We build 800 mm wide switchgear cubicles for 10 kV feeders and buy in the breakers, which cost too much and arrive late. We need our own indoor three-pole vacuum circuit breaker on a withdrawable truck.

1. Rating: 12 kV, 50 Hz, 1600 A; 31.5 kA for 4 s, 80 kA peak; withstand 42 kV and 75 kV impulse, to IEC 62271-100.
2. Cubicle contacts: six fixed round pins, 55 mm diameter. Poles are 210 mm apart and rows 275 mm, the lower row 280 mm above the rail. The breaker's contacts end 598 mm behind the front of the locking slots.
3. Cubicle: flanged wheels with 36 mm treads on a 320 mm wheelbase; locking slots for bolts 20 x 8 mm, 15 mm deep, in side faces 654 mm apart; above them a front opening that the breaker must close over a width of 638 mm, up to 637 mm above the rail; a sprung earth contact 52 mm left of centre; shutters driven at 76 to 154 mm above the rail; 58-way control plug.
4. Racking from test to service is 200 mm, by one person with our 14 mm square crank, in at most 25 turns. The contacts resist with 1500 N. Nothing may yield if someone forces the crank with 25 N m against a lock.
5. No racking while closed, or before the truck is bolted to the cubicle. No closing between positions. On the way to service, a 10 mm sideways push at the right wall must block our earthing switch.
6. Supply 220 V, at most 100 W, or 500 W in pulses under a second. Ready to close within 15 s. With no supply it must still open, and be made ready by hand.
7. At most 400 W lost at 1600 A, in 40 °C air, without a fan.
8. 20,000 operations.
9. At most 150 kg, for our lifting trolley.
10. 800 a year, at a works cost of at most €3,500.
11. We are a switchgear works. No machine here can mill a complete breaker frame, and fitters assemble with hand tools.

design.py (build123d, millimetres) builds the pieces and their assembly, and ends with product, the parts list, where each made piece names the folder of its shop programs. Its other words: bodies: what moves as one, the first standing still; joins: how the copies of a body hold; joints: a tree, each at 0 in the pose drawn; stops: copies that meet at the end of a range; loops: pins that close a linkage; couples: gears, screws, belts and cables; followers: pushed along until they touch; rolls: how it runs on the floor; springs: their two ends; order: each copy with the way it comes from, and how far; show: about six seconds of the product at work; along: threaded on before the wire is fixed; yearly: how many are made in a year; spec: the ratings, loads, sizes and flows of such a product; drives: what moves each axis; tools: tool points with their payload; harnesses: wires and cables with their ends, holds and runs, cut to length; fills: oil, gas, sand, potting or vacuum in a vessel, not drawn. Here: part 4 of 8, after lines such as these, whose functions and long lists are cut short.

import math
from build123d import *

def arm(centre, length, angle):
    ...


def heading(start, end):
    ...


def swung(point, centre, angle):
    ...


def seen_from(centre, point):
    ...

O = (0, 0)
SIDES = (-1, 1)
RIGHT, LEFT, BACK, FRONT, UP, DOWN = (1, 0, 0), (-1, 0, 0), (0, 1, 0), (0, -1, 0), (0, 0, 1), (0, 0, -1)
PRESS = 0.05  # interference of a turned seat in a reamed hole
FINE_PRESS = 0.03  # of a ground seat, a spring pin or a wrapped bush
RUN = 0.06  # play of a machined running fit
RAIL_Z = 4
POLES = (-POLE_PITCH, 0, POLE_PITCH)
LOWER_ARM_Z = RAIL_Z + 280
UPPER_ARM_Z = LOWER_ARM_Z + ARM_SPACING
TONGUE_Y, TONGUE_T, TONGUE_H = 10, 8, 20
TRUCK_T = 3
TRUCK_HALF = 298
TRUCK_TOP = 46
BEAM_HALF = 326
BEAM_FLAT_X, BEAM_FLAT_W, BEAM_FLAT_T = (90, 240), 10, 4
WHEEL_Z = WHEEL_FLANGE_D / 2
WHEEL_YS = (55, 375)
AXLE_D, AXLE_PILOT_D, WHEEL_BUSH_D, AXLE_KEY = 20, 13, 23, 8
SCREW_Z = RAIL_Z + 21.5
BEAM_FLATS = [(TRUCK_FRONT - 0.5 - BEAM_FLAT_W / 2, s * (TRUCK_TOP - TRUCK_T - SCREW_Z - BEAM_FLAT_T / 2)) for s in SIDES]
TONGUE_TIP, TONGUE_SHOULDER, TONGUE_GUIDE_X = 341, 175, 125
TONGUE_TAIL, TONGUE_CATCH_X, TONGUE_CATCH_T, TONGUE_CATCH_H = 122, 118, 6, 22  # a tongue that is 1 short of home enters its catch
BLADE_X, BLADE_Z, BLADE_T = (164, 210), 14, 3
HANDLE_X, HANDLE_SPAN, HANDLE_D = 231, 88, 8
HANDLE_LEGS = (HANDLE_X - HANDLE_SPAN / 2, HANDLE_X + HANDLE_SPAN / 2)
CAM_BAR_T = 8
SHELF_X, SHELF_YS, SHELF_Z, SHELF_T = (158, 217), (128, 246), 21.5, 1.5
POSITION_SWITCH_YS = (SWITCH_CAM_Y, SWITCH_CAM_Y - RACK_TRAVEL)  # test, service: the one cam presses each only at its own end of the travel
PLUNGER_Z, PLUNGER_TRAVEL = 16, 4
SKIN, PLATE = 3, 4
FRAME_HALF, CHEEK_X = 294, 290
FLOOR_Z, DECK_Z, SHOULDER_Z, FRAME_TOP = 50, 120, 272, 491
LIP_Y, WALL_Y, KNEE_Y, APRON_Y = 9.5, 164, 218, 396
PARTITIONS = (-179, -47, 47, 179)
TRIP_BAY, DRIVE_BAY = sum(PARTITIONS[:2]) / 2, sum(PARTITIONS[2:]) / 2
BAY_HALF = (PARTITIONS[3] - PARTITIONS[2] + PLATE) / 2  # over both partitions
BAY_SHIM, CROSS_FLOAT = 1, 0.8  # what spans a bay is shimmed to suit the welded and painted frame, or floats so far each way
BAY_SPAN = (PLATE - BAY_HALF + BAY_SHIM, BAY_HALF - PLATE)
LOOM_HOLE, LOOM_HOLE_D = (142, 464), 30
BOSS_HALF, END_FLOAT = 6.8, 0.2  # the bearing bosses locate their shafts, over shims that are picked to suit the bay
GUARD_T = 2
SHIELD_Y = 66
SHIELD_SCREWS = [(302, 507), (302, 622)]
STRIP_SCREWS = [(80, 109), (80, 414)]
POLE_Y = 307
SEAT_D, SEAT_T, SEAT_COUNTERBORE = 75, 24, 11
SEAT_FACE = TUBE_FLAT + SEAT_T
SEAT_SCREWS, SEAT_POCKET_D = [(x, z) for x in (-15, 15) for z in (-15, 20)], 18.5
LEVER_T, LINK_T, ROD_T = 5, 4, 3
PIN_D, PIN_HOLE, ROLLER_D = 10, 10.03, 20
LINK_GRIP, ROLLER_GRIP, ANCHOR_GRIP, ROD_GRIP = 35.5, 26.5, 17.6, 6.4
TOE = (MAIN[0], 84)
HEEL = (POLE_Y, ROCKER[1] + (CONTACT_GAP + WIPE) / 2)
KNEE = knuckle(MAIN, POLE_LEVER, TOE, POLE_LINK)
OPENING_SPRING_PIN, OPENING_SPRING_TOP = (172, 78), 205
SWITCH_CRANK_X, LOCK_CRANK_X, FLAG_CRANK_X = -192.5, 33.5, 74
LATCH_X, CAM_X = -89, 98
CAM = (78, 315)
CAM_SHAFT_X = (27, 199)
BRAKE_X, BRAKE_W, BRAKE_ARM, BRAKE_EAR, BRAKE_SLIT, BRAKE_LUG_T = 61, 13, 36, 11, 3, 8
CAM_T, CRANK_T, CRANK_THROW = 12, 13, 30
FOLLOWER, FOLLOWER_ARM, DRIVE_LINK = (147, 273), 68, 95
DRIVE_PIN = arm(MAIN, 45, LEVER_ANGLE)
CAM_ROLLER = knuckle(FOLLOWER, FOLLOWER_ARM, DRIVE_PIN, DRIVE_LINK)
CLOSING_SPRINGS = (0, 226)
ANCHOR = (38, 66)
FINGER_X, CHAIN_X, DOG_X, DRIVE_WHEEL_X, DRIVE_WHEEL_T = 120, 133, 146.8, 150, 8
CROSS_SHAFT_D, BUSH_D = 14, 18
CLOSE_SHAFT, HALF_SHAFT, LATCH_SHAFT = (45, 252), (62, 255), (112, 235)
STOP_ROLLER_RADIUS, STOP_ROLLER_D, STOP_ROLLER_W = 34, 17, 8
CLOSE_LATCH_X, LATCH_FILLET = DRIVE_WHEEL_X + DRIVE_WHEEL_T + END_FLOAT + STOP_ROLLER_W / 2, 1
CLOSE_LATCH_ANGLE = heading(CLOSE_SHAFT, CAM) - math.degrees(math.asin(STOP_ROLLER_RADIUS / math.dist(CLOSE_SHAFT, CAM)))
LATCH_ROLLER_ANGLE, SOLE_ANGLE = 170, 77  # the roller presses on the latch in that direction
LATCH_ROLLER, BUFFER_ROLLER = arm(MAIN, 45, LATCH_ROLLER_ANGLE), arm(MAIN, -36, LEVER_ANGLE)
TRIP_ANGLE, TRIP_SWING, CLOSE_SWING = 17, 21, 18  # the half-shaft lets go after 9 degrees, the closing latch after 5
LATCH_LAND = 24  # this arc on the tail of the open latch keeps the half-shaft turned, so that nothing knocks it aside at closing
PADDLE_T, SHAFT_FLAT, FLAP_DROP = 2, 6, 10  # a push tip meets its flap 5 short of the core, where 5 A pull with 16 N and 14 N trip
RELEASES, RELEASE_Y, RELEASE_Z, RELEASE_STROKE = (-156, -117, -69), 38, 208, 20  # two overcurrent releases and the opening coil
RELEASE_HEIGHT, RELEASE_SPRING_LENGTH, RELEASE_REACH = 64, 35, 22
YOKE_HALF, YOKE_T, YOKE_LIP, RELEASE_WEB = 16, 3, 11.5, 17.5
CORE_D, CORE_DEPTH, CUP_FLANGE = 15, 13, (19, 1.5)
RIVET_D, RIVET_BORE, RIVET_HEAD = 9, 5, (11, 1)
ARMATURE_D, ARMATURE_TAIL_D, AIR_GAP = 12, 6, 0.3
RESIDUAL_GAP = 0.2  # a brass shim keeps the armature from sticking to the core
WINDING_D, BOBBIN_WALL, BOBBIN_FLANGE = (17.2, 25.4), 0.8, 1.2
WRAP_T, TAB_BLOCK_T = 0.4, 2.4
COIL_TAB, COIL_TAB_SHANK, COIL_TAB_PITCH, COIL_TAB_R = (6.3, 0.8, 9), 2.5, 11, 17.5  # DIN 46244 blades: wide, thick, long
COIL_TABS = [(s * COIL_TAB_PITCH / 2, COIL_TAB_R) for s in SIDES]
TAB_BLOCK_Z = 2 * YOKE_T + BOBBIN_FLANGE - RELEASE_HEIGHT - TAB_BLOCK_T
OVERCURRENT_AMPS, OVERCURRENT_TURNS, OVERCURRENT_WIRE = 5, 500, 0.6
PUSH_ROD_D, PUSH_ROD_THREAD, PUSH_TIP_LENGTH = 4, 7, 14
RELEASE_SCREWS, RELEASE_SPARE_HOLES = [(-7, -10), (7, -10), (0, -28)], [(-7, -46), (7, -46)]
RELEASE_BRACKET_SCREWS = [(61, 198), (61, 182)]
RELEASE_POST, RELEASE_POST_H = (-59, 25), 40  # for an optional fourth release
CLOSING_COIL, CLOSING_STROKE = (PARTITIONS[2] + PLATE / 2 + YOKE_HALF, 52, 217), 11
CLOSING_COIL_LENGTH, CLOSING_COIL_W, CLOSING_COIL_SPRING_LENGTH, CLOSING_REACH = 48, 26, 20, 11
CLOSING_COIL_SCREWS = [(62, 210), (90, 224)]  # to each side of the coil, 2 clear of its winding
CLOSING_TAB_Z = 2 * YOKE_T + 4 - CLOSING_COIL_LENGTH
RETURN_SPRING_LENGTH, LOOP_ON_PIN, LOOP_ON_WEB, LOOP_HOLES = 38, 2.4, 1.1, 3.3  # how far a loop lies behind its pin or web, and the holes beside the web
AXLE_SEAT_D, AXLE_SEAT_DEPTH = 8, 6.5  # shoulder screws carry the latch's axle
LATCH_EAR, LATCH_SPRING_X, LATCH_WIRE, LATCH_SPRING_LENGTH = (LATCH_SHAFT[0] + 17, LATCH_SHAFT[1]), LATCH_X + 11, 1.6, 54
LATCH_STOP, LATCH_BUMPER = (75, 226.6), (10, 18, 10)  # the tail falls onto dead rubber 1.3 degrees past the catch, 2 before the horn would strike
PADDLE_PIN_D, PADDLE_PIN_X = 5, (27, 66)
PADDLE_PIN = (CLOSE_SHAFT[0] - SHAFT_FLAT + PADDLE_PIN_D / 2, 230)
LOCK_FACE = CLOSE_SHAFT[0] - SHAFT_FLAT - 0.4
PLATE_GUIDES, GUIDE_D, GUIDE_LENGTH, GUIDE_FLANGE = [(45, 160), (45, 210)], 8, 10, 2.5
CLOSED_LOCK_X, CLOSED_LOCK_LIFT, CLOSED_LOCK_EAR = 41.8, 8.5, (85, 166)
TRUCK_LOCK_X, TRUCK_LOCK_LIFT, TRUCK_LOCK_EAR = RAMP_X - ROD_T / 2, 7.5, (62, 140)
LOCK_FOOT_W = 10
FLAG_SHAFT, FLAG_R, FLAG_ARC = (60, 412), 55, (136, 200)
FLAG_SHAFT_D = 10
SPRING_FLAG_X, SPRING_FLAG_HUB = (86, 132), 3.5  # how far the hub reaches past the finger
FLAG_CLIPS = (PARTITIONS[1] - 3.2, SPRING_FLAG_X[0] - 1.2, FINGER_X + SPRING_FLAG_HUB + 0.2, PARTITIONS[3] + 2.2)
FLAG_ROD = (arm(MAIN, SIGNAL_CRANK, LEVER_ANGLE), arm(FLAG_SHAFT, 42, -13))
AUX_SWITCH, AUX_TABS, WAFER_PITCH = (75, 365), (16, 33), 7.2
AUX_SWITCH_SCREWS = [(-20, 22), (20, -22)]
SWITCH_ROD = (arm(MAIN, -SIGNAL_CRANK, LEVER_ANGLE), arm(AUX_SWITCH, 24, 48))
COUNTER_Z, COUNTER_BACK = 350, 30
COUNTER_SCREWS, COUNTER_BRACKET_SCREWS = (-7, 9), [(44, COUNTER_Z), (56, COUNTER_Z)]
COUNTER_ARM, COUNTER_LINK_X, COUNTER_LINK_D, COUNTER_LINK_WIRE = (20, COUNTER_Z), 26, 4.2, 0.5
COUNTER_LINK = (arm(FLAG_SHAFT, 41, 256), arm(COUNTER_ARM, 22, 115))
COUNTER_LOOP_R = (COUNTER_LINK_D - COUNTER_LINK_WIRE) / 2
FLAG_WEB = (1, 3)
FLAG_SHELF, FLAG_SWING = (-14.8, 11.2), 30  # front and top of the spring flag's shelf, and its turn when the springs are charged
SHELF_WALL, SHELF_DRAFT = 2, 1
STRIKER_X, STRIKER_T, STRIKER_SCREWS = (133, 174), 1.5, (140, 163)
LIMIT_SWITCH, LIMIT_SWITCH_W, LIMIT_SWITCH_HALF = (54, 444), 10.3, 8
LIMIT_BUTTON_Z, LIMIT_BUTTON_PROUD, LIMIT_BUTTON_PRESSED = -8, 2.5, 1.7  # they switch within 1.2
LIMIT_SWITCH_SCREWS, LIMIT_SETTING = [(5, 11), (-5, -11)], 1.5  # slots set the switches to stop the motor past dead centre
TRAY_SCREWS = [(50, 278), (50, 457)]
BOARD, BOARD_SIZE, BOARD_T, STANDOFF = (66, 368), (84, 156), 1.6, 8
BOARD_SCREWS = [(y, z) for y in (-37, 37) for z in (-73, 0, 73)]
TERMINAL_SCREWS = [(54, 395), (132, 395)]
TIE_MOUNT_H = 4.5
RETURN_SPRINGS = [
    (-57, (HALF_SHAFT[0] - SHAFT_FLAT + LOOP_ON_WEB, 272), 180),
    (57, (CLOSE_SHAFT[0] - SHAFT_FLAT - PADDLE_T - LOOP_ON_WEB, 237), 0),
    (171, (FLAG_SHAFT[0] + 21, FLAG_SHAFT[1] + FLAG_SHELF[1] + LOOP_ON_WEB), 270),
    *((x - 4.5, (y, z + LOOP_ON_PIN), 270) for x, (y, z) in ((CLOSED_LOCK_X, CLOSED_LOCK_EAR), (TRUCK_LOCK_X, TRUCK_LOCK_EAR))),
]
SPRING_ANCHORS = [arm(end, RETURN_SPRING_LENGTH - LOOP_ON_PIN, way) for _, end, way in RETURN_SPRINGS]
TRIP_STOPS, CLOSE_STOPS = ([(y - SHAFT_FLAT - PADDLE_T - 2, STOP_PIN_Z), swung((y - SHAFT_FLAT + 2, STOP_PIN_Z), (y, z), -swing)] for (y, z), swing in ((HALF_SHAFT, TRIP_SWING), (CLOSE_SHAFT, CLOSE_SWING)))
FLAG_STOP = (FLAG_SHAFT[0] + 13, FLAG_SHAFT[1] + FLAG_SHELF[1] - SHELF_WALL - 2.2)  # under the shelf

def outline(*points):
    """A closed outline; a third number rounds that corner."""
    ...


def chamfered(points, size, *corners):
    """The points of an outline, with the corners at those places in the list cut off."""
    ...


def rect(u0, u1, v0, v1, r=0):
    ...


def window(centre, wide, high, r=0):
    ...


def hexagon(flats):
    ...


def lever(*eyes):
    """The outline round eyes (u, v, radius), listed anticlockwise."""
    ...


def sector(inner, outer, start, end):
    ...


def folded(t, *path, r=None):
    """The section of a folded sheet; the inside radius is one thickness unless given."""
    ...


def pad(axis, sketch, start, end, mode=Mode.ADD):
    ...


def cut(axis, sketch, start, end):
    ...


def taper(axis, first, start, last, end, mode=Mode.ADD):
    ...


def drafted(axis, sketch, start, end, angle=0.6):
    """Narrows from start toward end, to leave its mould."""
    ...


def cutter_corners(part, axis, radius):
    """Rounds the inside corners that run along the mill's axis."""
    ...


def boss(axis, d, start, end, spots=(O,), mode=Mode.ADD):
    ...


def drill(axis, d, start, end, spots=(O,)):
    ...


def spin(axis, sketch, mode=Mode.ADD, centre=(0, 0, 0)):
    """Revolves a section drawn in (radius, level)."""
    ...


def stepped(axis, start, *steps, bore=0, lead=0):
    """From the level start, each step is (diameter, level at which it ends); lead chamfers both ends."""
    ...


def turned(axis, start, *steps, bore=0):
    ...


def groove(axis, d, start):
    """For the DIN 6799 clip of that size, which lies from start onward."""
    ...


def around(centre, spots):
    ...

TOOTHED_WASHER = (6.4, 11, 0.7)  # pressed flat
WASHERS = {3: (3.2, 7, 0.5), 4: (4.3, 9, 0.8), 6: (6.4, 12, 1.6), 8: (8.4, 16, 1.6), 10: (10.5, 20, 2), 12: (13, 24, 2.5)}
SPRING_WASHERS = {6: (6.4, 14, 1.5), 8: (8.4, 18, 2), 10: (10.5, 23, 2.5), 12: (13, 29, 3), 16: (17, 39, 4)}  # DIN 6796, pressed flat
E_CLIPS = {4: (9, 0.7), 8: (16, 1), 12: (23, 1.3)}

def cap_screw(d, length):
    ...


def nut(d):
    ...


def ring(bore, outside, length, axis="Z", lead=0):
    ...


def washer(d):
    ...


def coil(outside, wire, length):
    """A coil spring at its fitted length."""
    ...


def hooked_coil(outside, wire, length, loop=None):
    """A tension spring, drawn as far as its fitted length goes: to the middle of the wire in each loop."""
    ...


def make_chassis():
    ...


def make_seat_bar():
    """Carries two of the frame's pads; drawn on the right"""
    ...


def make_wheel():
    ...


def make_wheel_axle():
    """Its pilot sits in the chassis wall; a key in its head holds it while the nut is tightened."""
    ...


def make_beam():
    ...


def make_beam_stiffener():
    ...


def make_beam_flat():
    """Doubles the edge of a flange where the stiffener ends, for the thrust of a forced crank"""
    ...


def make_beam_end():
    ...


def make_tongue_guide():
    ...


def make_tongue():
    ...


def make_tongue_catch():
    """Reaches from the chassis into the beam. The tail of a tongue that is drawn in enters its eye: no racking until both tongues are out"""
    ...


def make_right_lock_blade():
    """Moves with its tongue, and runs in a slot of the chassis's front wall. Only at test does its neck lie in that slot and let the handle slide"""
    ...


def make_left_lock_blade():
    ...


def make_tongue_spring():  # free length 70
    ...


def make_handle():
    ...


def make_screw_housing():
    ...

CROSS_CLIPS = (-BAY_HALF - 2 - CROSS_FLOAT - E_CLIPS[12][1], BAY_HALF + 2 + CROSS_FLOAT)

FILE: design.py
def cross_shaft(bay, pins=(), paddles=()):
    with BuildPart() as shaft:
        turned("X", -BAY_HALF - 6.5, (CROSS_SHAFT_D, BAY_HALF + 6.5))
        for x in CROSS_CLIPS:
            groove("X", 12, x)
        for x, wide in paddles:
            cut("Y", window((x - bay, 0), wide + 1, CROSS_SHAFT_D), -CROSS_SHAFT_D, -SHAFT_FLAT)
        drill("Y", 4, -CROSS_SHAFT_D, CROSS_SHAFT_D, [(x - bay, 0) for x in (*pins, *(x for x, _ in paddles))])
    return shaft.part


TRIP_PADDLE, CLOSE_PADDLE, FLAP_W = (-65, 26), (65, 26), 16  # x and width
TRIP_SEATS = [(RELEASES[0], FLAP_W), (RELEASES[1], FLAP_W), TRIP_PADDLE]
TAPPET_SCREW = (-67, 285)  # x and z, on the trip paddle
NOTCH_ANGLE, NOTCH_W = heading(HALF_SHAFT, LATCH_SHAFT) + TRIP_ANGLE, 14


def make_follower_shaft():
    return cross_shaft(DRIVE_BAY, [CAM_X])


def make_stop_bar():
    with BuildPart() as bar:
        turned("X", BAY_SPAN[0], (CROSS_SHAFT_D, BAY_SPAN[1]))
        for s, face in zip(SIDES, BAY_SPAN):
            drill("X", 6, face, face - s * 15)
    return bar.part


def make_latch_axle():
    with BuildPart() as axle:
        turned("X", BAY_SPAN[0], (CROSS_SHAFT_D, BAY_SPAN[1]))
        for s, face in zip(SIDES, BAY_SPAN):
            drill("X", AXLE_SEAT_D, face, face - s * AXLE_SEAT_DEPTH)
            drill("X", 6, face, face - s * 20.5)
    return axle.part


LATCH_SPACERS = [(PARTITIONS[0] + PLATE / 2 + BAY_SHIM, LATCH_X - 5 - END_FLOAT), (LATCH_X + 5 + END_FLOAT, PARTITIONS[1] - PLATE / 2 - END_FLOAT)]


def latch_spacer(start, end):
    """Locates the latch with no groove in its axle"""
    return ring(CROSS_SHAFT_D + 0.4, CROSS_SHAFT_D + 2, end - start, "X")


def make_long_latch_spacer():
    return latch_spacer(*LATCH_SPACERS[0])


def make_short_latch_spacer():
    return latch_spacer(*LATCH_SPACERS[1])


def shoulder_screw():
    """ISO 7379, 8 x 10, M6."""
    with BuildPart() as screw:
        stepped("Z", -21, (6, -10), (AXLE_SEAT_D - 0.02, 0), (13, 5.5))
        cut("Z", hexagon(4), 2.2, 5.5)
    return screw.part


def make_latch_spring():
    """Pulls with 50 to 85 N, which throws the latch in before the cam's crest; free length 46"""
    return hooked_coil(10, LATCH_WIRE, LATCH_SPRING_LENGTH)


def spring_neck(level):
    """The steps of a pin's end, whose neck holds a loop of the latch spring at that level."""
    return (6.5, level - 1.25), (4, level + 1.25), (6.5, level + 3.25)


def make_latch_spring_pin():
    """A screw draws its broad foot onto the partition"""
    reach = PARTITIONS[1] - PLATE / 2 - LATCH_SPRING_X
    with BuildPart() as pin:
        turned("Z", 0, (12, reach - 7), *spring_neck(reach))
        drill("Z", 6, 0, 16)
    return pin.part


def make_latch_ear_pin():
    with BuildPart() as pin:
        turned("Z", -12.5, (5 - RUN, 0), *spring_neck(LATCH_SPRING_X - LATCH_X - 5))
        groove("Z", 4, -10 - END_FLOAT - E_CLIPS[4][1])
    return pin.part


def make_latch_stop_post():
    (bore, _, wide), reach = LATCH_BUMPER, PARTITIONS[1] - PLATE / 2 - LATCH_X
    with BuildPart() as post:
        turned("Z", 0, (16, reach - wide / 2 - 2), (13, reach - wide / 2), (bore, reach + wide / 2), (12, reach + wide / 2 + 2))
        drill("Z", 8, 0, 21)
    return post.part


def make_closing_shaft():
    return cross_shaft(DRIVE_BAY, [CLOSE_LATCH_X], [CLOSE_PADDLE])


def make_half_shaft():
    with BuildPart() as shaft:
        add(cross_shaft(TRIP_BAY, paddles=TRIP_SEATS))
        cut("X", Rot(0, 0, NOTCH_ANGLE) * rect(0, 10, -10, 10), LATCH_X - TRIP_BAY - NOTCH_W / 2, LATCH_X - TRIP_BAY + NOTCH_W / 2)
    return shaft.part


def make_holding_latch():
    """Its foot stands on the main shaft's roller, 3.4 off dead centre, with a horn that keeps it from passing over; its tail bears on the half-shaft."""
    foot = seen_from(LATCH_SHAFT, arm(LATCH_ROLLER, ROLLER_D / 2 + 0.02, SOLE_ANGLE))
    toward = heading(HALF_SHAFT, LATCH_SHAFT)
    bearing = seen_from(LATCH_SHAFT, arm(HALF_SHAFT, CROSS_SHAFT_D / 2 + 0.02, toward - 90))
    tip = arm(bearing, 1, toward)
    reach, start = math.hypot(*tip), heading(O, tip)
    sole = [(*swung((foot[0] + u, foot[1] + v), foot, SOLE_ANGLE - 90), r) for u, v, r in ((-7.8, 5, 0), (-14.8, -4.5, 1), (-12, -6.5, 1), (-5.5, 0, 0), (3, 0, 1.5))]
    with BuildPart() as latch:
        pad("X", outline(*sole, (3, -8), (-12, 0)), -5, 5)
        with BuildSketch(Plane.YZ):
            with BuildLine():
                CenterArc(O, reach, start, LATCH_LAND)
                Polyline(arm(O, reach, start + LATCH_LAND), arm(O, reach - 3, start + LATCH_LAND), arm(O, reach - 5, start + 7), (-8, -9), (0, 10), arm(tip, 16, toward), tip)
            make_face()
        extrude(amount=5, both=True)
        pad("X", rect(0, LATCH_EAR[0] - LATCH_SHAFT[0] + 4.5, -4.5, 4.5, 3), -5, 5)
        boss("X", 24, -5, 5)
        cutter_corners(latch, Axis.X, 2.2)
        drill("X", CROSS_SHAFT_D + 0.1, -5, 5)
        drill("X", 5, -5, 5, [seen_from(LATCH_SHAFT, LATCH_EAR)])
    return latch.part


def closing_latch_arm():
    """Its face is an arc about the shaft, so the roller neither opens it nor has to be pushed back."""
    reach = math.sqrt(math.dist(CLOSE_SHAFT, CAM) ** 2 - STOP_ROLLER_RADIUS**2) - STOP_ROLLER_D / 2
    with BuildSketch() as sketch:
        add(outline((0, -9), (reach + 1, -5), (reach + 1, 5), (0, 9)))
        add(Rot(0, 0, 180) * Circle(reach, mode=Mode.PRIVATE), mode=Mode.INTERSECT)
        fillet(sketch.vertices().group_by(Axis.X)[-1], 2)
    return Rot(0, 0, CLOSE_LATCH_ANGLE) * sketch.sketch


def closing_latch_blank():
    with BuildPart() as latch:
        pad("X", closing_latch_arm(), -2.5, 2.5)
        boss("X", 24, -5, 5)
        drill("X", CROSS_SHAFT_D + 0.1, -5, 5)
    return latch.part


def make_closing_latch():
    with BuildPart() as latch:
        spin("X", outline((10, -5), (12, -5), (12, -2.5, LATCH_FILLET), (14, -2.5), (14, 2.5), (12, 2.5, LATCH_FILLET), (12, 5), (10, 5)))
        pad("X", closing_latch_arm(), -5, 5, Mode.INTERSECT)
        add(closing_latch_blank())
        drill("Y", 4, -22, 22)
    return latch.part


def trip_flap(wide, high):
    with BuildPart() as flap:
        pad("X", folded(PADDLE_T, (-30, -FLAP_DROP), (-SHAFT_FLAT, -FLAP_DROP), (-SHAFT_FLAT, high)), -wide / 2, wide / 2)
        drill("Y", 4.5, -10, 0)
    return flap.part


def make_trip_flap():
    return trip_flap(FLAP_W, 8)


def make_trip_paddle():
    x, (_, z), _ = RETURN_SPRINGS[0]
    middle = TRIP_PADDLE[0], HALF_SHAFT[1]
    with BuildPart() as paddle:
        add(trip_flap(TRIP_PADDLE[1], 36))
        drill("Y", 2.5, -10, 0, [seen_from(middle, (x, z + s * LOOP_HOLES)) for s in SIDES])
        drill("Y", 3.2, -10, 0, [seen_from(middle, TAPPET_SCREW)])
    return paddle.part


def make_close_paddle():
    half, (x, (_, z), _) = CLOSE_PADDLE[1] / 2, RETURN_SPRINGS[1]
    with BuildPart() as paddle:
        pad("Y", rect(-half, half, -44, 34, 2), -SHAFT_FLAT - PADDLE_T, -SHAFT_FLAT)
        drill("Y", 4.5, -10, 0)
        drill("Y", 2.5, -10, 0, [(x - CLOSE_PADDLE[0], z + s * LOOP_HOLES - CLOSE_SHAFT[1]) for s in SIDES])
    return paddle.part


def make_paddle_pin():
    with BuildPart() as pin:
        turned("X", PADDLE_PIN_X[0], (PADDLE_PIN_D, PADDLE_PIN_X[1]))
    return pin.part


def lock_plate(lift, ear, *corners):
    with BuildPart() as plate:
        pad("X", outline(*corners), 0, ROD_T)
        for y, z in PLATE_GUIDES:
            cut("X", lever((y, z - lift + 0.1, GUIDE_D / 2 + 0.1), (y, z - 0.1, GUIDE_D / 2 + 0.1)), 0, ROD_T)
        drill("X", 4, 0, ROD_T, [ear])
    return plate.part


def make_closed_lock_plate():
    """Its hook hangs before the paddle's pin until the opened main shaft lifts its arm: no closing while closed."""
    (y, low), (_, high), pin, arm_z = *PLATE_GUIDES, PADDLE_PIN[1], CLOSED_LOCK_EAR[1]
    body = [(y - 8, high + 1, 2), (y - 8, low - 17, 4), (y + 8, low - 17, 4), (y + 8, arm_z - 6, 3)]
    lifting_arm = [(103, arm_z - 6, 6), (103, 182.2, 1), (114, 182.2, 1), (114, 190, 3), (94, 190, 6), (94, arm_z + 6, 3), (y + 8, arm_z + 6, 3), (y + 8, high + 8, 4)]
    hook = [(31, high + 8, 1), (31, pin - 2, 1), (LOCK_FACE, pin - 2, 0.5), (LOCK_FACE, pin + 3.5, 1), (25, pin + 3.5, 3), (25, high + 1, 3)]
    return lock_plate(CLOSED_LOCK_LIFT, CLOSED_LOCK_EAR, *body, *lifting_arm, *hook)


def make_truck_lock_plate():
    """Its foot rides on the ramp, which raises its finger before the paddle's pin: no closing between test and service."""
    (y, high), (ear_y, ear_z), half, toe, tip = PLATE_GUIDES[1], TRUCK_LOCK_EAR, LOCK_FOOT_W / 2, SCREW_Z + CAM_BAR_T / 2 + 0.2, PADDLE_PIN[1] - 3
    foot = [(y - 8, 75), (y - half, 65), (y - half, toe, 4.9), (y + half, toe, 4.9), (y + half, 65), (y + 8, 75)]
    ear = [(y + 8, ear_z - 5, 2), (ear_y + 5, ear_z - 5, 4), (ear_y + 5, ear_z + 5, 4), (y + 8, ear_z + 5, 2), (y + 8, high + 9, 4)]
    finger = [(LOCK_FACE, high + 9, 1), (LOCK_FACE, tip, 0.5), (31, tip, 2), (31, high + 5, 3), (y - 8, high - 5, 3)]
    return lock_plate(TRUCK_LOCK_LIFT, TRUCK_LOCK_EAR, *foot, *ear, *finger)


def make_guide_sleeve():
    with BuildPart() as sleeve:
        stepped("Z", 0, (GUIDE_D, GUIDE_LENGTH), (14, GUIDE_LENGTH + GUIDE_FLANGE), lead=0.3)
        drill("Z", 4.2, 0, GUIDE_LENGTH + GUIDE_FLANGE)
    return sleeve.part


def make_return_spring():  # pulls; free length 28
    return hooked_coil(8, 0.8, RETURN_SPRING_LENGTH)


def make_trip_spring():
    """Pulls with 10 N, which resets the half-shaft while the cam's crest passes; free length 28.5"""
    return hooked_coil(8, 0.9, RETURN_SPRING_LENGTH)

def make_release_bracket():
    (left, right), face = BAY_SPAN, RELEASE_Y - RELEASE_WEB - 2
    with BuildPart() as bracket:
        pad("Z", folded(2, (left, 68), (left, face), (right, face), (right, 68)), RELEASE_Z - 38, RELEASE_Z)
        drill("Y", 4.5, face, face + 2, [spot for x in RELEASES for spot in around((x - TRIP_BAY, RELEASE_Z), RELEASE_SCREWS)])
        drill("X", 4.5, left, right, RELEASE_BRACKET_SCREWS)
    return bracket.part


def release_post():
    with BuildPart() as post:
        pad("Z", hexagon(7), 0, RELEASE_POST_H)
        boss("Z", 4, -6, 0)
        drill("Z", 4, RELEASE_POST_H - 9, RELEASE_POST_H)
    return post.part


# Solenoids. Each is drawn from the head of its yoke, pushing toward +z, with the yoke's web toward -y.


def yoke(length, wide, back, screws, spare_holes=()):
    web = -back, YOKE_T - back
    with BuildPart() as frame:
        pad("X", folded(YOKE_T, (YOKE_LIP, 0), (-back, 0), (-back, -length), (YOKE_LIP, -length)), -wide / 2, wide / 2)
        drill("Z", CORE_D, -length, YOKE_T - length)
        drill("Z", RIVET_D, -YOKE_T, 0)
        drill("Y", 4, *web, screws)
        if spare_holes:
            drill("Y", 3, *web, spare_holes)
    return frame.part


def make_release_yoke():
    return yoke(RELEASE_HEIGHT, 2 * YOKE_HALF, RELEASE_WEB, RELEASE_SCREWS, RELEASE_SPARE_HOLES)


def make_closing_yoke():
    return yoke(CLOSING_COIL_LENGTH, CLOSING_COIL_W, YOKE_HALF, [(CLOSING_COIL[2] - z, CLOSING_COIL[1] - y) for y, z in CLOSING_COIL_SCREWS])


def solenoid_core(*head):
    """Its shoulder takes the armature's blow to the yoke."""
    with BuildPart() as core:
        stepped("Z", RESIDUAL_GAP - CORE_DEPTH, (CORE_D - 0.1, -YOKE_T), *head, bore=PUSH_ROD_D + 0.2)
        drill("Z", RIVET_BORE, -YOKE_T, YOKE_T)
    return core.part


def make_solenoid_core():  # riveted over
    return solenoid_core((RIVET_D - RUN, 0), RIVET_HEAD)


def guide_cup(stroke):
    """Pressed into the yoke's foot. Its wall passes the flux to the armature over the whole stroke, and its floor guides the tail."""
    depth, tail, pilot, seat, (flange, top) = stroke + 2 * YOKE_T, ARMATURE_TAIL_D / 2 + 0.1, CORE_D / 2 - 0.05, (CORE_D + PRESS) / 2, CUP_FLANGE
    section = [(tail, -depth), (pilot, -depth), (pilot, -YOKE_T - 1), (seat, -YOKE_T), (seat, 0), (flange / 2, 0), (flange / 2, top), (tail, top)]
    with BuildPart() as cup:
        spin("Z", outline(*chamfered(section, 0.3, 1, -2)))
        drill("Z", ARMATURE_D + 2 * AIR_GAP, -depth, 0)
    return cup.part


def make_release_cup():
    return guide_cup(RELEASE_STROKE)


def make_closing_cup():
    return guide_cup(CLOSING_STROKE)


def bobbin(length):
    """Its flanges stand clear of the yoke's bends."""
    (barrel, rim), end, flange = (d / 2 for d in WINDING_D), -YOKE_T - 0.1, -2 * YOKE_T
    head = [(barrel - BOBBIN_WALL, end), (barrel, end), (barrel, flange, 0.4), (rim + 0.1, flange - 0.1), (rim + 0.1, flange - BOBBIN_FLANGE + 0.1), (barrel, flange - BOBBIN_FLANGE, 0.4)]
    with BuildPart() as former:
        spin("Z", outline((CORE_D / 2, -length / 2), *head, *((r, -length - z, *rounded) for r, z, *rounded in head[::-1])))
    return former.part


def release_bobbin():
    """Its lower flange has a flat that lies against the yoke's web, so that it cannot turn, and a block for the two tabs."""
    top = TAB_BLOCK_Z + TAB_BLOCK_T
    key = rect(YOKE_T + 0.2 - RELEASE_WEB, -9.5, top - BOBBIN_FLANGE, top)
    block = outline((9.5, top - BOBBIN_FLANGE), (14, top - BOBBIN_FLANGE), (15, TAB_BLOCK_Z), (COIL_TAB_R + 2.5, TAB_BLOCK_Z), (COIL_TAB_R + 2.5, top), (9.5, top))
    with BuildPart() as former:
        add(bobbin(RELEASE_HEIGHT))
        for s in SIDES:
            for section in (key, block):
                drafted("X", section, 0, s * 9.5)
    return former.part


def make_overcurrent_bobbin():
    with BuildPart() as former:
        add(release_bobbin())
        for spot in COIL_TABS:
            cut("Z", window(spot, COIL_TAB_SHANK, COIL_TAB[1]), TAB_BLOCK_Z, TAB_BLOCK_Z + TAB_BLOCK_T)
    return former.part


def coil_tab():
    """Its barbed shank is pressed through the bobbin's block; an end of the winding is wrapped round its tail and soldered."""
    wide, thick, long = COIL_TAB
    with BuildPart() as tab:
        pad("Y", outline(*chamfered([(-wide / 2, -long), (wide / 2, -long), (wide / 2, 0), (-wide / 2, 0)], 1, 0, 1)), -thick / 2, thick / 2)
        pad("Z", window(O, COIL_TAB_SHANK + PRESS, thick), 0, TAB_BLOCK_T + 3)
        drill("Y", 1.7, -thick, thick, [(0, -long / 2)])
    return tab.part


WINDING_Z = (TAB_BLOCK_Z + TAB_BLOCK_T, -2 * YOKE_T - BOBBIN_FLANGE)


def make_overcurrent_winding():
    with BuildPart() as copper:
        spin("Z", rect(WINDING_D[0] / 2, WINDING_D[1] / 2, *WINDING_Z, 0.5))
        boss("Y", OVERCURRENT_WIRE, 10, COIL_TAB_R - COIL_TAB[1] / 2, [(x, WINDING_Z[0] + 1) for x, _ in COIL_TABS])
        for spot in COIL_TABS:  # three turns round the tail of each tab
            tail = (COIL_TAB_SHANK + PRESS, COIL_TAB[1])
            pad("Z", window(spot, *(size + 2 * OVERCURRENT_WIRE for size in tail), OVERCURRENT_WIRE), WINDING_Z[0], WINDING_Z[0] + 3 * OVERCURRENT_WIRE)
            cut("Z", window(spot, *tail), WINDING_Z[0], WINDING_Z[0] + 3 * OVERCURRENT_WIRE)
    return copper.part


def coil_wrap():
    with BuildPart() as tape:
        stepped("Z", WINDING_Z[0], (WINDING_D[1] + 2 * WRAP_T, WINDING_Z[1]), bore=WINDING_D[1])
        cut("Z", rect(-7, 7, 0, COIL_TAB_R), WINDING_Z[0], WINDING_Z[0] + 2)
    return tape.part


def taped_winding(length):
    """The opening and the closing coil come wound, taped and with tabs, for the control voltage that is ordered."""
    stepped("Z", 2 * YOKE_T + 0.5 - length, (WINDING_D[1], -2 * YOKE_T - 0.5), bore=WINDING_D[0] - 1)


def opening_coil():
    with BuildPart() as wound:
        add(release_bobbin())
        taped_winding(RELEASE_HEIGHT)
        with Locations(*((*spot, TAB_BLOCK_Z) for spot in COIL_TABS)):
            add(coil_tab())
    return wound.part


def closing_coil():
    wide, thick, long = COIL_TAB
    with BuildPart() as wound:
        add(bobbin(CLOSING_COIL_LENGTH))
        taped_winding(CLOSING_COIL_LENGTH)
        pad("Z", rect(-COIL_TAB_R, -9.5, YOKE_T + 0.2 - YOKE_HALF, 10), CLOSING_TAB_Z - 2.5, CLOSING_TAB_Z + 2.5)
        for y, _ in COIL_TABS:
            pad("X", window((y, CLOSING_TAB_Z), wide, thick), -COIL_TAB_R - long, -COIL_TAB_R)
    return wound.part


def armature(length, stroke, spring_length):
    """At rest it lies on a nylon washer, which keeps the cup's floor from holding it back."""
    face, clip = -CORE_DEPTH - stroke, -length - CUP_FLANGE[1] - spring_length - E_CLIPS[4][1]
    with BuildPart() as plunger:
        turned("Z", clip - 2, (ARMATURE_TAIL_D, WASHERS[6][2] - length), (ARMATURE_D, face))
        groove("Z", 4, clip)
        drill("Z", PUSH_ROD_D, face - PUSH_ROD_THREAD - 3, face)
    return plunger.part


def make_release_armature():
    return armature(RELEASE_HEIGHT, RELEASE_STROKE, RELEASE_SPRING_LENGTH)


def make_closing_armature():
    return armature(CLOSING_COIL_LENGTH, CLOSING_STROKE, CLOSING_COIL_SPRING_LENGTH)


def push_rod(stroke, tip):
    """Not magnetic, so that it doesn't bridge the gap."""
    with BuildPart() as rod:
        turned("Z", -CORE_DEPTH - stroke - PUSH_ROD_THREAD, (PUSH_ROD_D, tip))
    return rod.part


def make_release_push_rod():
    return push_rod(RELEASE_STROKE, RELEASE_REACH - PUSH_TIP_LENGTH + PUSH_ROD_THREAD)


def make_closing_push_rod():
    return push_rod(CLOSING_STROKE, CLOSING_REACH)


def make_push_tip():
    """Sets the free travel to the flap; a nut locks it."""
    with BuildPart() as tip:
        spin("Z", outline((0, 0), (3.5, 0), (3.5, PUSH_TIP_LENGTH, 2.5), (0, PUSH_TIP_LENGTH)))
        drill("Z", PUSH_ROD_D, 0, PUSH_ROD_THREAD + 3)
    return tip.part


def make_release_spring():  # light, so that 5 A lift the armature from rest; free length 39
    return coil(7.5, 0.45, RELEASE_SPRING_LENGTH)


def make_closing_coil_spring():  # free length 24
    return coil(8.8, 0.7, CLOSING_COIL_SPRING_LENGTH)


# Indication and control


def make_flag_shaft():
    with BuildPart() as shaft:
        turned("X", PARTITIONS[1] - 6, (FLAG_SHAFT_D, PARTITIONS[3] + 6))
        for x in FLAG_CLIPS:
            groove("X", 8, x)
        drill("Y", 3, -5, 5, [(-14, 0), (FLAG_CRANK_X + 6, 0)])
    return shaft.part


def flag_face(root, tip):
    """The curved face of a flag, with draft from its web."""
    draft = abs(tip - root) / 100
    taper("X", sector(FLAG_R - 2.4, FLAG_R, *FLAG_ARC), root, sector(FLAG_R - 2.4 + draft, FLAG_R - draft, FLAG_ARC[0] + 1.2 * draft, FLAG_ARC[1] - 1.2 * draft), tip)


def position_flag_moulding():
    """The tail of its web works the counter."""
    with BuildPart() as flag:
        for web in (sector(6, FLAG_R - 1, FLAG_ARC[0] + 1, FLAG_ARC[1] - 1), lever((0, 0, 7), (*seen_from(FLAG_SHAFT, COUNTER_LINK[0]), 4))):
            pad("X", web, *FLAG_WEB)
        for tip, hub in ((-23, -20), (23, 10)):
            flag_face(FLAG_WEB[1], tip)
            spin("X", outline((0, FLAG_WEB[1]), (8, FLAG_WEB[1]), (7.7, hub), (0, hub)))
        spin("X", outline((0, -20), (4.9, -20), (4.6, FLAG_WEB[1]), (4.8, 10), (0, 10)), Mode.SUBTRACT)
    return flag.part


def make_position_flag():
    with BuildPart() as flag:
        add(position_flag_moulding())
        drill("X", FLAG_SHAFT_D + 0.1, -20, 10)
        drill("X", 3.2, *FLAG_WEB, [seen_from(FLAG_SHAFT, COUNTER_LINK[0])])
        drill("Y", 3, -8, 8, [(-14, 0)])
    return flag.part


def spring_flag_moulding():
    """The finger on the cam shaft swings it by its tail; its shelf carries the striker of the limit switches."""
    (left, right), (seat, end), (front, top) = (x - FINGER_X for x in SPRING_FLAG_X), (x - FINGER_X for x in STRIKER_X), FLAG_SHELF

    def shelf(draft):
        back, under = front + SHELF_WALL + draft, top - SHELF_WALL - draft
        return outline((front, -6 - draft), (back, -6 - draft), (back, under, 1), (23 + draft, under), (23 + draft, top + draft), (front, top + draft))

    with BuildPart() as flag:
        for web in (sector(6, FLAG_R, *FLAG_ARC), lever((0, 0, 8), (*arm(O, 52, 281.5), 5)), outline((front - 2, -8), (0, -8), (25, 7), (25, top + 2), (front - 2, top + 2))):
            pad("X", web, -0.5, 2.5)
        for root, tip, hub in ((-0.5, left, left), (2.5, right, SPRING_FLAG_HUB)):
            flag_face(root, tip)
            spin("X", outline((0, root), (7.6, root), (7.2, hub), (0, hub)))
        taper("X", shelf(SHELF_DRAFT), 2.5, shelf(0), end)
        taper("X", rect(front - 0.7, front + 1, -7.2, top + 1.2), 2.5, rect(front - 0.5, front + 1, -7, top + 1), seat)
        spin("X", outline((0, left), (4.9, left), (4.4, 2.5), (4.5, SPRING_FLAG_HUB), (0, SPRING_FLAG_HUB)), Mode.SUBTRACT)
    return flag.part


def make_spring_flag():
    spring_x, (loop_y, _), _ = RETURN_SPRINGS[2]
    with BuildPart() as flag:
        add(spring_flag_moulding())
        drill("X", FLAG_SHAFT_D + 0.3, *(x - FINGER_X for x in SPRING_FLAG_X))
        drill("Z", 2.5, 0, 15, [(spring_x - FINGER_X, loop_y - LOOP_HOLES - FLAG_SHAFT[0])])
        drill("Y", 3.2, FLAG_SHELF[0], -8, [(x - FINGER_X, 0) for x in STRIKER_SCREWS])
    return flag.part


def make_limit_striker():
    """Its leaf stands upright on the four buttons when the springs are charged."""
    front, top = FLAG_SHELF[0], FLAG_SHELF[1] + 1.8
    upright = LIMIT_SWITCH[0] + LIMIT_SWITCH_HALF + LIMIT_BUTTON_PROUD - LIMIT_BUTTON_PRESSED + STRIKER_T - FLAG_SHAFT[0]
    tip = swung((upright, 28), O, -FLAG_SWING)
    heel = (tip[0] - (tip[1] - top) * math.tan(math.radians(FLAG_SWING)), top)
    with BuildPart() as striker:
        pad("X", folded(STRIKER_T, (front, -7), (front, top), heel, tip), *STRIKER_X)
        drill("Y", 3.2, front - STRIKER_T, front, [(x, 0) for x in STRIKER_SCREWS])
    return striker.part


def make_flag_crank():
    pin = seen_from(FLAG_SHAFT, FLAG_ROD[1])
    with BuildPart() as crank:
        pad("X", lever((0, 0, 8), (*pin, 6)), 0, ROD_T)
        boss("X", 16, 0, 9.5)
        drill("X", FLAG_SHAFT_D + 0.1, 0, 10)
        drill("X", 5, 0, ROD_T, [pin])
        drill("Y", 3, -8, 8, [(6, 0)])
    return crank.part


def make_switch_crank():
    pin = seen_from(AUX_SWITCH, SWITCH_ROD[1])
    with BuildPart() as crank:
        pad("X", lever((0, 0, 8), (*pin, 6)), 0, ROD_T)
        boss("X", 16, -8, ROD_T)
        drill("X", 8.1, -8, ROD_T)
        drill("X", 5, 0, ROD_T, [pin])
        drill("Y", 3, -8, 8, [(-4, 0)])
    return crank.part


def aux_switch():
    """Eight wafers between two end plates, with two terminals above and two below each."""
    with BuildPart() as case:
        pad("X", window(O, 44, 44, 4), 0, 82)
        for x in (0, 72):
            pad("X", window(O, 52, 58, 6), x, x + 10)
        with BuildPart(mode=Mode.PRIVATE) as wafer:
            pad("X", window(O, 50, 48, 5), -3.2, 3.2)
            for s in SIDES:
                pad("X", window((s * AUX_TABS[0], 0), 6, 2 * AUX_TABS[1]), -2.5, 2.5)
                cut("X", window((s * 25, 0), 5, 16), -2.4, 2.4)
        with Locations(*((41 + WAFER_PITCH * (k - 3.5), 0, 0) for k in range(8))):
            add(wafer.part)
        drill("X", 8.1, 0, 30)
        drill("X", 4, 0, 8, AUX_SWITCH_SCREWS)
        for spot in AUX_SWITCH_SCREWS:  # the nuts of its tie rods
            pad("X", Pos(*spot) * hexagon(7), 82, 85)
        boss("X", 4, 85, 87, AUX_SWITCH_SCREWS)
        boss("X", 18, 82, 85)
    return case.part


def aux_switch_shaft():
    with BuildPart() as shaft:
        boss("X", 8, -38, 29.8)
        drill("Y", 3, -4, 4, [(SWITCH_CRANK_X - 4 - PARTITIONS[0] - PLATE / 2, 0)])
    return shaft.part


def counter():
    with BuildPart() as case:
        pad("Y", rect(-14, 19, -14, 13, 2), 2, COUNTER_BACK)
        pad("Y", outline((-14, -14), (2.5, -23, 4), (19, -14), (19, 13), (2.5, 21, 4), (-14, 13)), 2, 4)
        cut("Y", window((0, 2), 22, 8), 2, 3)
        drill("Y", 3.2, 2, 4, [(2.5, -18.5), (2.5, 16.5)])
        drill("X", 4.1, 9, 19, [(COUNTER_ARM[0], 0)])
        drill("Y", 3, COUNTER_BACK - 6, COUNTER_BACK, [(x, 0) for x in COUNTER_SCREWS])
    return case.part


def counter_arm():
    pin, face = seen_from(COUNTER_ARM, COUNTER_LINK[1]), COUNTER_LINK_X + 2.3
    with BuildPart() as crank:
        stepped("X", 9.2, (4, face - 5), (8, face))
        pad("X", lever((0, 0, 4), (*pin, 3)), face, face + 1.5)
        boss("X", 3, face - 4.6, face, [pin])
        boss("X", 5, face - 5.4, face - 4.6, [pin])
    return crank.part


def make_counter_spring():
    """Wound close, it is a stiff link until the counter reaches its stop; free length 42."""
    return hooked_coil(COUNTER_LINK_D, COUNTER_LINK_WIRE, math.dist(*COUNTER_LINK) + 2 * COUNTER_LOOP_R)


def make_counter_bracket():
    wall = PARTITIONS[1] + PLATE / 2
    with BuildPart() as bracket:
        pad("Z", folded(2, (wall, 62), (wall, COUNTER_BACK), (16, COUNTER_BACK)), -10, 10)
        drill("Y", 3.4, COUNTER_BACK, COUNTER_BACK + 2, [(x, 0) for x in COUNTER_SCREWS])
        drill("X", 4.5, wall, wall + 2, [(y, 0) for y, _ in COUNTER_BRACKET_SCREWS])
    return bracket.part


def limit_switch():
    with BuildPart() as switch:
        pad("X", window(O, 2 * LIMIT_SWITCH_HALF, 28, 2), 0, LIMIT_SWITCH_W)
        drill("Y", 3.1, 0, LIMIT_SWITCH_HALF, [(LIMIT_SWITCH_W / 2, LIMIT_BUTTON_Z)])
        drill("X", 3.2, 0, LIMIT_SWITCH_W, LIMIT_SWITCH_SCREWS)
    return switch.part


def limit_button():
    with BuildPart() as pin:
        boss("Y", 3, LIMIT_BUTTON_PROUD, LIMIT_SWITCH_HALF + LIMIT_BUTTON_PROUD, [(LIMIT_SWITCH_W / 2, LIMIT_BUTTON_Z)])
    return pin.part


def make_board_tray():
    with BuildPart() as tray:
        pad("Z", folded(2, (15, 49), (0, 49), (0, -49), (15, -49)), -97, 96)
        drill("X", 4.5, 0, 2, [seen_from(BOARD, spot) for spot in TRAY_SCREWS])
        drill("X", 4.2, 0, 2, BOARD_SCREWS)
        drill("X", 8, 0, 2, [seen_from(BOARD, STRIP_SCREWS[1])])
    return tray.part


def make_control_board():
    with BuildPart() as board:
        pad("Z", window(O, *BOARD_SIZE), 0, 1.6)
        drill("Z", 3.2, 0, 1.6, BOARD_SCREWS)
    return board.part


def terminal_strip():
    front, rear = (y for y, _ in TERMINAL_SCREWS)
    with BuildPart() as strip:
        pad("Y", rect(0, 6, -7.5, 7.5), front - 6, rear + 6)
        for k in range(10):
            y = front + 8 + 6.2 * k
            pad("Y", outline((6, -15), (24, -15), (24, -9), (32, -7), (32, 7), (24, 9), (24, 15), (6, 15)), y, y + 5.8)
        drill("X", 4, 0, 6, [(front, 0), (rear, 0)])
    return strip.part


def grommet(hole, sheet):
    with BuildPart() as rubber:
        stepped("Z", -sheet / 2 - 2, (hole + 3, -sheet / 2), (hole, sheet / 2), (hole + 6, sheet / 2 + 3), bore=hole - 5, lead=1)
    return rubber.part


def tie_mount():
    with BuildPart() as mount:
        pad("Z", window(O, 19, 19, 1), 0, 1.5)
        pad("Z", window(O, 9, 9), 1.5, TIE_MOUNT_H)
        for axis in "XY":
            cut(axis, rect(-2.2, 2.2, 1.5, 3.2), -5, 5)
    return mount.part


# Places


def at(x, y, z, way=UP):
    """Puts a piece's z axis along that way: for a screw, the side that its head is on."""
    return Location(Plane((x, y, z), x_dir=UP if way[0] else RIGHT, z_dir=way))


def side(x, spot, angle=0):
    """A place in the side view, turned about x."""
    return Location((x, *spot), (angle, 0, 0))


def copies(piece, places):
    return [place * piece for place in places]


def outward(s):
    return s, 0, 0


def slanted(angle):
    return 0, *arm(O, 1, angle)


def clip_at(x, spot, angle=0):
    """A clip from x toward the right, with its mouth toward that angle."""
    return Location(Plane((x, *spot), x_dir=slanted(angle), z_dir=RIGHT))


def hooked_at(x, spot, angle):
    """A tension spring from that place toward that angle, with its loops square to x."""
    return Location(Plane((x, *spot), x_dir=slanted(angle + 90), z_dir=slanted(angle)))


def pin_at(x, spot, grip, s=-1):
    """A clevis pin whose grip lies evenly about x, with its head on the side s."""
    return Location((x + s * grip / 2, *spot), (0, 0, 90 + 90 * s))


def pin_clip_at(x, spot, grip, s=-1):
    return Location(Plane((x - s * grip / 2, *spot), x_dir=BACK, z_dir=outward(-s)))


def in_poles(z, way=UP, spots=(O,)):
    return [at(x + u, POLE_Y + v, z, way) for x in POLES for u, v in spots]


WHEELS = [(s, y) for s in SIDES for y in WHEEL_YS]
PLUNGERS = list(zip(POSITION_SWITCH_YS, (0, PLUNGER_TRAVEL)))  # and how far each stands out at test
ARMS = [(x, z) for x in POLES for z in (LOWER_ARM_Z, UPPER_ARM_Z)]
HEAD_SIDES = (-1, -1, 1)  # of the pins of each pole
BOSS_WAYS = (RIGHT, LEFT, RIGHT, LEFT)
LINK_PINS = [(x, spot, LINK_GRIP, s) for x, s in zip(POLES, HEAD_SIDES) for spot in (KNEE, TOE, OPENING_SPRING_PIN, HEEL)] + [(CAM_X, spot, LINK_GRIP, 1) for spot in (DRIVE_PIN, CAM_ROLLER)]
ROLLER_PINS = [(LATCH_X, spot, ROLLER_GRIP) for spot in (LATCH_ROLLER, BUFFER_ROLLER)]
ANCHOR_PINS = [(x, ANCHOR, ANCHOR_GRIP, 1) for x in CLOSING_SPRINGS]
ROD_PINS = [(SWITCH_CRANK_X + ROD_T + 0.1, spot, ROD_GRIP, -1) for spot in SWITCH_ROD] + [(FLAG_CRANK_X - 0.1, spot, ROD_GRIP, 1) for spot in FLAG_ROD]
LIFT_PIN = (LOCK_CRANK_X - 0.1, FLAG_ROD[0], ROD_GRIP, 1)
ROLLERS = [(LATCH_X, LATCH_ROLLER), (LATCH_X, BUFFER_ROLLER), (CAM_X, CAM_ROLLER)]
CROSS_SHAFTS = [(DRIVE_BAY, FOLLOWER), (DRIVE_BAY, CLOSE_SHAFT), (TRIP_BAY, HALF_SHAFT)]
FRAME_PINS = [(1, LEFT, [SPRING_ANCHORS[0], *TRIP_STOPS]), (2, RIGHT, [SPRING_ANCHORS[1], *CLOSE_STOPS]), (3, LEFT, [SPRING_ANCHORS[2], FLAG_STOP])]  # by partition
CRANK_XS = (CAM_SHAFT_X[0], CAM_SHAFT_X[1] - CRANK_T)
BRAKE_PLACE = Pos(BRAKE_X, CAM[0] + BRAKE_ARM, CAM[1])
LEFT_FACES, RIGHT_FACES = ([x + s * PLATE / 2 for x in PARTITIONS] for s in SIDES)
LIMIT_SWITCH_XS = [LEFT_FACES[3] - k * LIMIT_SWITCH_W for k in (1, 2, 3, 4)]
CHASSIS_FLOOR, CHEEK_INSIDE = RAIL_Z + TRUCK_T, CHEEK_X - PLATE
TONGUE_AXIS = (TONGUE_Y + TONGUE_T / 2, SCREW_Z)
SHIELD_BOLTS = [(s * x, SHIELD_Y - GUARD_T * (2 if s > 0 else 1), z) for s in SIDES for x, z in SHIELD_SCREWS]
BOARD_PLACE = Location(Plane((STANDOFF - CHEEK_INSIDE, *BOARD), x_dir=BACK, z_dir=RIGHT))
WASHER_T = {d: sizes[2] for d, sizes in WASHERS.items()}
TOOTHED_T = TOOTHED_WASHER[2]
SPRING_WASHER_T = {d: sizes[2] for d, sizes in SPRING_WASHERS.items()}
SEAT_SCREW_SPOTS = [(x + u, POLE_Y + SEAT_FACE - SEAT_COUNTERBORE, z + v) for x, z in ARMS for u, v in SEAT_SCREWS]
# Solenoids: the place of the head, the length of the yoke and of the spring, and the stroke
RELEASE_PLACES = [Pos(x, RELEASE_Y, RELEASE_Z) for x in RELEASES]
RELEASE_SCREW_PLACES = [at(x + u, RELEASE_Y - RELEASE_WEB - 2, RELEASE_Z + v, FRONT) for x in RELEASES for u, v in RELEASE_SCREWS]
CLOSING_PLACE = Location(Plane(CLOSING_COIL, x_dir=DOWN, z_dir=FRONT))
SOLENOIDS = [*((place, RELEASE_HEIGHT, RELEASE_SPRING_LENGTH, RELEASE_STROKE) for place in RELEASE_PLACES), (CLOSING_PLACE, CLOSING_COIL_LENGTH, CLOSING_COIL_SPRING_LENGTH, CLOSING_STROKE)]
SOLENOID_FEET = [place * at(0, 0, -length, DOWN) for place, length, *_ in SOLENOIDS]
SOLENOID_SPRINGS = [[foot * Pos(0, 0, CUP_FLANGE[1] + run) for run in (0, length)] for foot, (_, _, length, _) in zip(SOLENOID_FEET, SOLENOIDS)]
# Tie mounts: the plate, the place, the way it looks, the way of its bundle and the bundle's radius
TIES = {
    **{name: ("Frame wall-1", (x, WALL_Y - SKIN, LOOM_HOLE[1]), FRONT, RIGHT, r) for name, x, r in (("left", -196, 8.5), ("middle", 0, 7.5), ("drive bay", 105, 6.5), ("right", 235, 4))},
    "above board": ("Frame wall-1", (-245, WALL_Y - SKIN, 415), FRONT, UP, 8.5),
    "spare": ("Frame wall-1", (80, 108, FRAME_TOP - SKIN), DOWN, BACK, 3),
    "A upper": ("Partition A-1", (RIGHT_FACES[0], 144, 348), RIGHT, UP, 6.5),
    "A lower": ("Partition A-1", (RIGHT_FACES[0], 73, 220), RIGHT, UP, 5.5),
    "C upper": ("Partition C-1", (RIGHT_FACES[2], 138, 400), RIGHT, UP, 3),
    "C lower": ("Partition C-1", (RIGHT_FACES[2], 138, 305), RIGHT, UP, 3),
    "D upper": ("Partition D-1", (LEFT_FACES[3], 140, 370), LEFT, UP, 3),
    "D middle": ("Partition D-1", (LEFT_FACES[3], 124, 275), LEFT, UP, 3),
    "D lower": ("Partition D-1", (LEFT_FACES[3], 99, 180), LEFT, UP, 3),
    **{f"cheek {name}": ("Right cheek-1", (CHEEK_INSIDE, 104, z), LEFT, UP, 4.5) for name, z in (("upper", 315), ("middle", 245), ("lower", 175))},
    "truck front": ("Loom shelf-1", (204, 143, SHELF_Z), UP, (-1, 0.4, 0), 4.5),
    "truck near": ("Loom shelf-1", (170, 215, SHELF_Z), UP, BACK, 3.5),
    "truck far": ("Chassis-1", (176, 318, CHASSIS_FLOOR), UP, BACK, 3.5),
}

if __name__ == "__main__":
    assembly = Compound(children=[
        Pos() * make_chassis(),  # Chassis-1
        *copies(make_seat_bar(), [Location((0, 0, TRUCK_TOP - TRUCK_T / 2), (0, 90 - 90 * s, 0)) for s in SIDES]),  # Seat bar
        *copies(make_wheel(), [at(s * TRUCK_HALF, y, WHEEL_Z, outward(s)) for s, y in WHEELS]),  # Wheel
        *copies(ring(AXLE_D, WHEEL_BUSH_D + FINE_PRESS, 20), [at(s * (TRUCK_HALF + 0.7), y, WHEEL_Z, outward(s)) for s, y in WHEELS]),  # Wheel bush
        *copies(make_wheel_axle(), [at(s * TRUCK_HALF, y, WHEEL_Z, outward(s)) for s, y in WHEELS]),  # Wheel axle
        *copies(washer(12), [at(s * (TRUCK_HALF - TRUCK_T), y, WHEEL_Z, outward(-s)) for s, y in WHEELS]),  # Axle washer
        *copies(nut(12), [at(s * (TRUCK_HALF - TRUCK_T - WASHER_T[12]), y, WHEEL_Z, outward(-s)) for s, y in WHEELS]),  # Axle nut
        Pos() * make_beam(),  # Beam-1
        Pos() * make_beam_stiffener(),  # Beam stiffener-1
        *copies(make_beam_flat(), [Pos(s * sum(BEAM_FLAT_X) / 2, y, SCREW_Z + z) for s in SIDES for y, z in BEAM_FLATS]),  # Beam flat
        *copies(make_beam_end(), [Pos(s * (BEAM_HALF - TRUCK_T / 2), 0, SCREW_Z) for s in SIDES]),  # Beam end
        *copies(make_tongue_guide(), [Pos(s * TONGUE_GUIDE_X, 0, SCREW_Z) for s in SIDES]),  # Tongue guide
        *copies(make_tongue(), [Location((0, TONGUE_Y, SCREW_Z), (0, 90 - 90 * s, 0)) for s in SIDES]),  # Tongue
        *copies(make_tongue_spring(), [at(s * TONGUE_SHOULDER, *TONGUE_AXIS, outward(-s)) for s in SIDES]),  # Tongue spring
        *copies(make_handle(), [Pos(s * HANDLE_X, TONGUE_Y, SCREW_Z) for s in SIDES]),  # Handle
        Pos() * make_left_lock_blade(),  # Left lock blade-1
        Pos() * make_right_lock_blade(),  # Right lock blade-1
        *copies(cap_screw(5, 20), [at(s * x, TONGUE_Y + TONGUE_T + BLADE_T, SCREW_Z, BACK) for s in SIDES for x in HANDLE_LEGS]),  # Handle screw
        *copies(make_tongue_catch(), [Pos(s * TONGUE_CATCH_X, 0, SCREW_Z) for s in SIDES]),  # Tongue catch
        Pos(0, -TRUCK_T, SCREW_Z) * make_screw_housing(),  # Screw housing-1
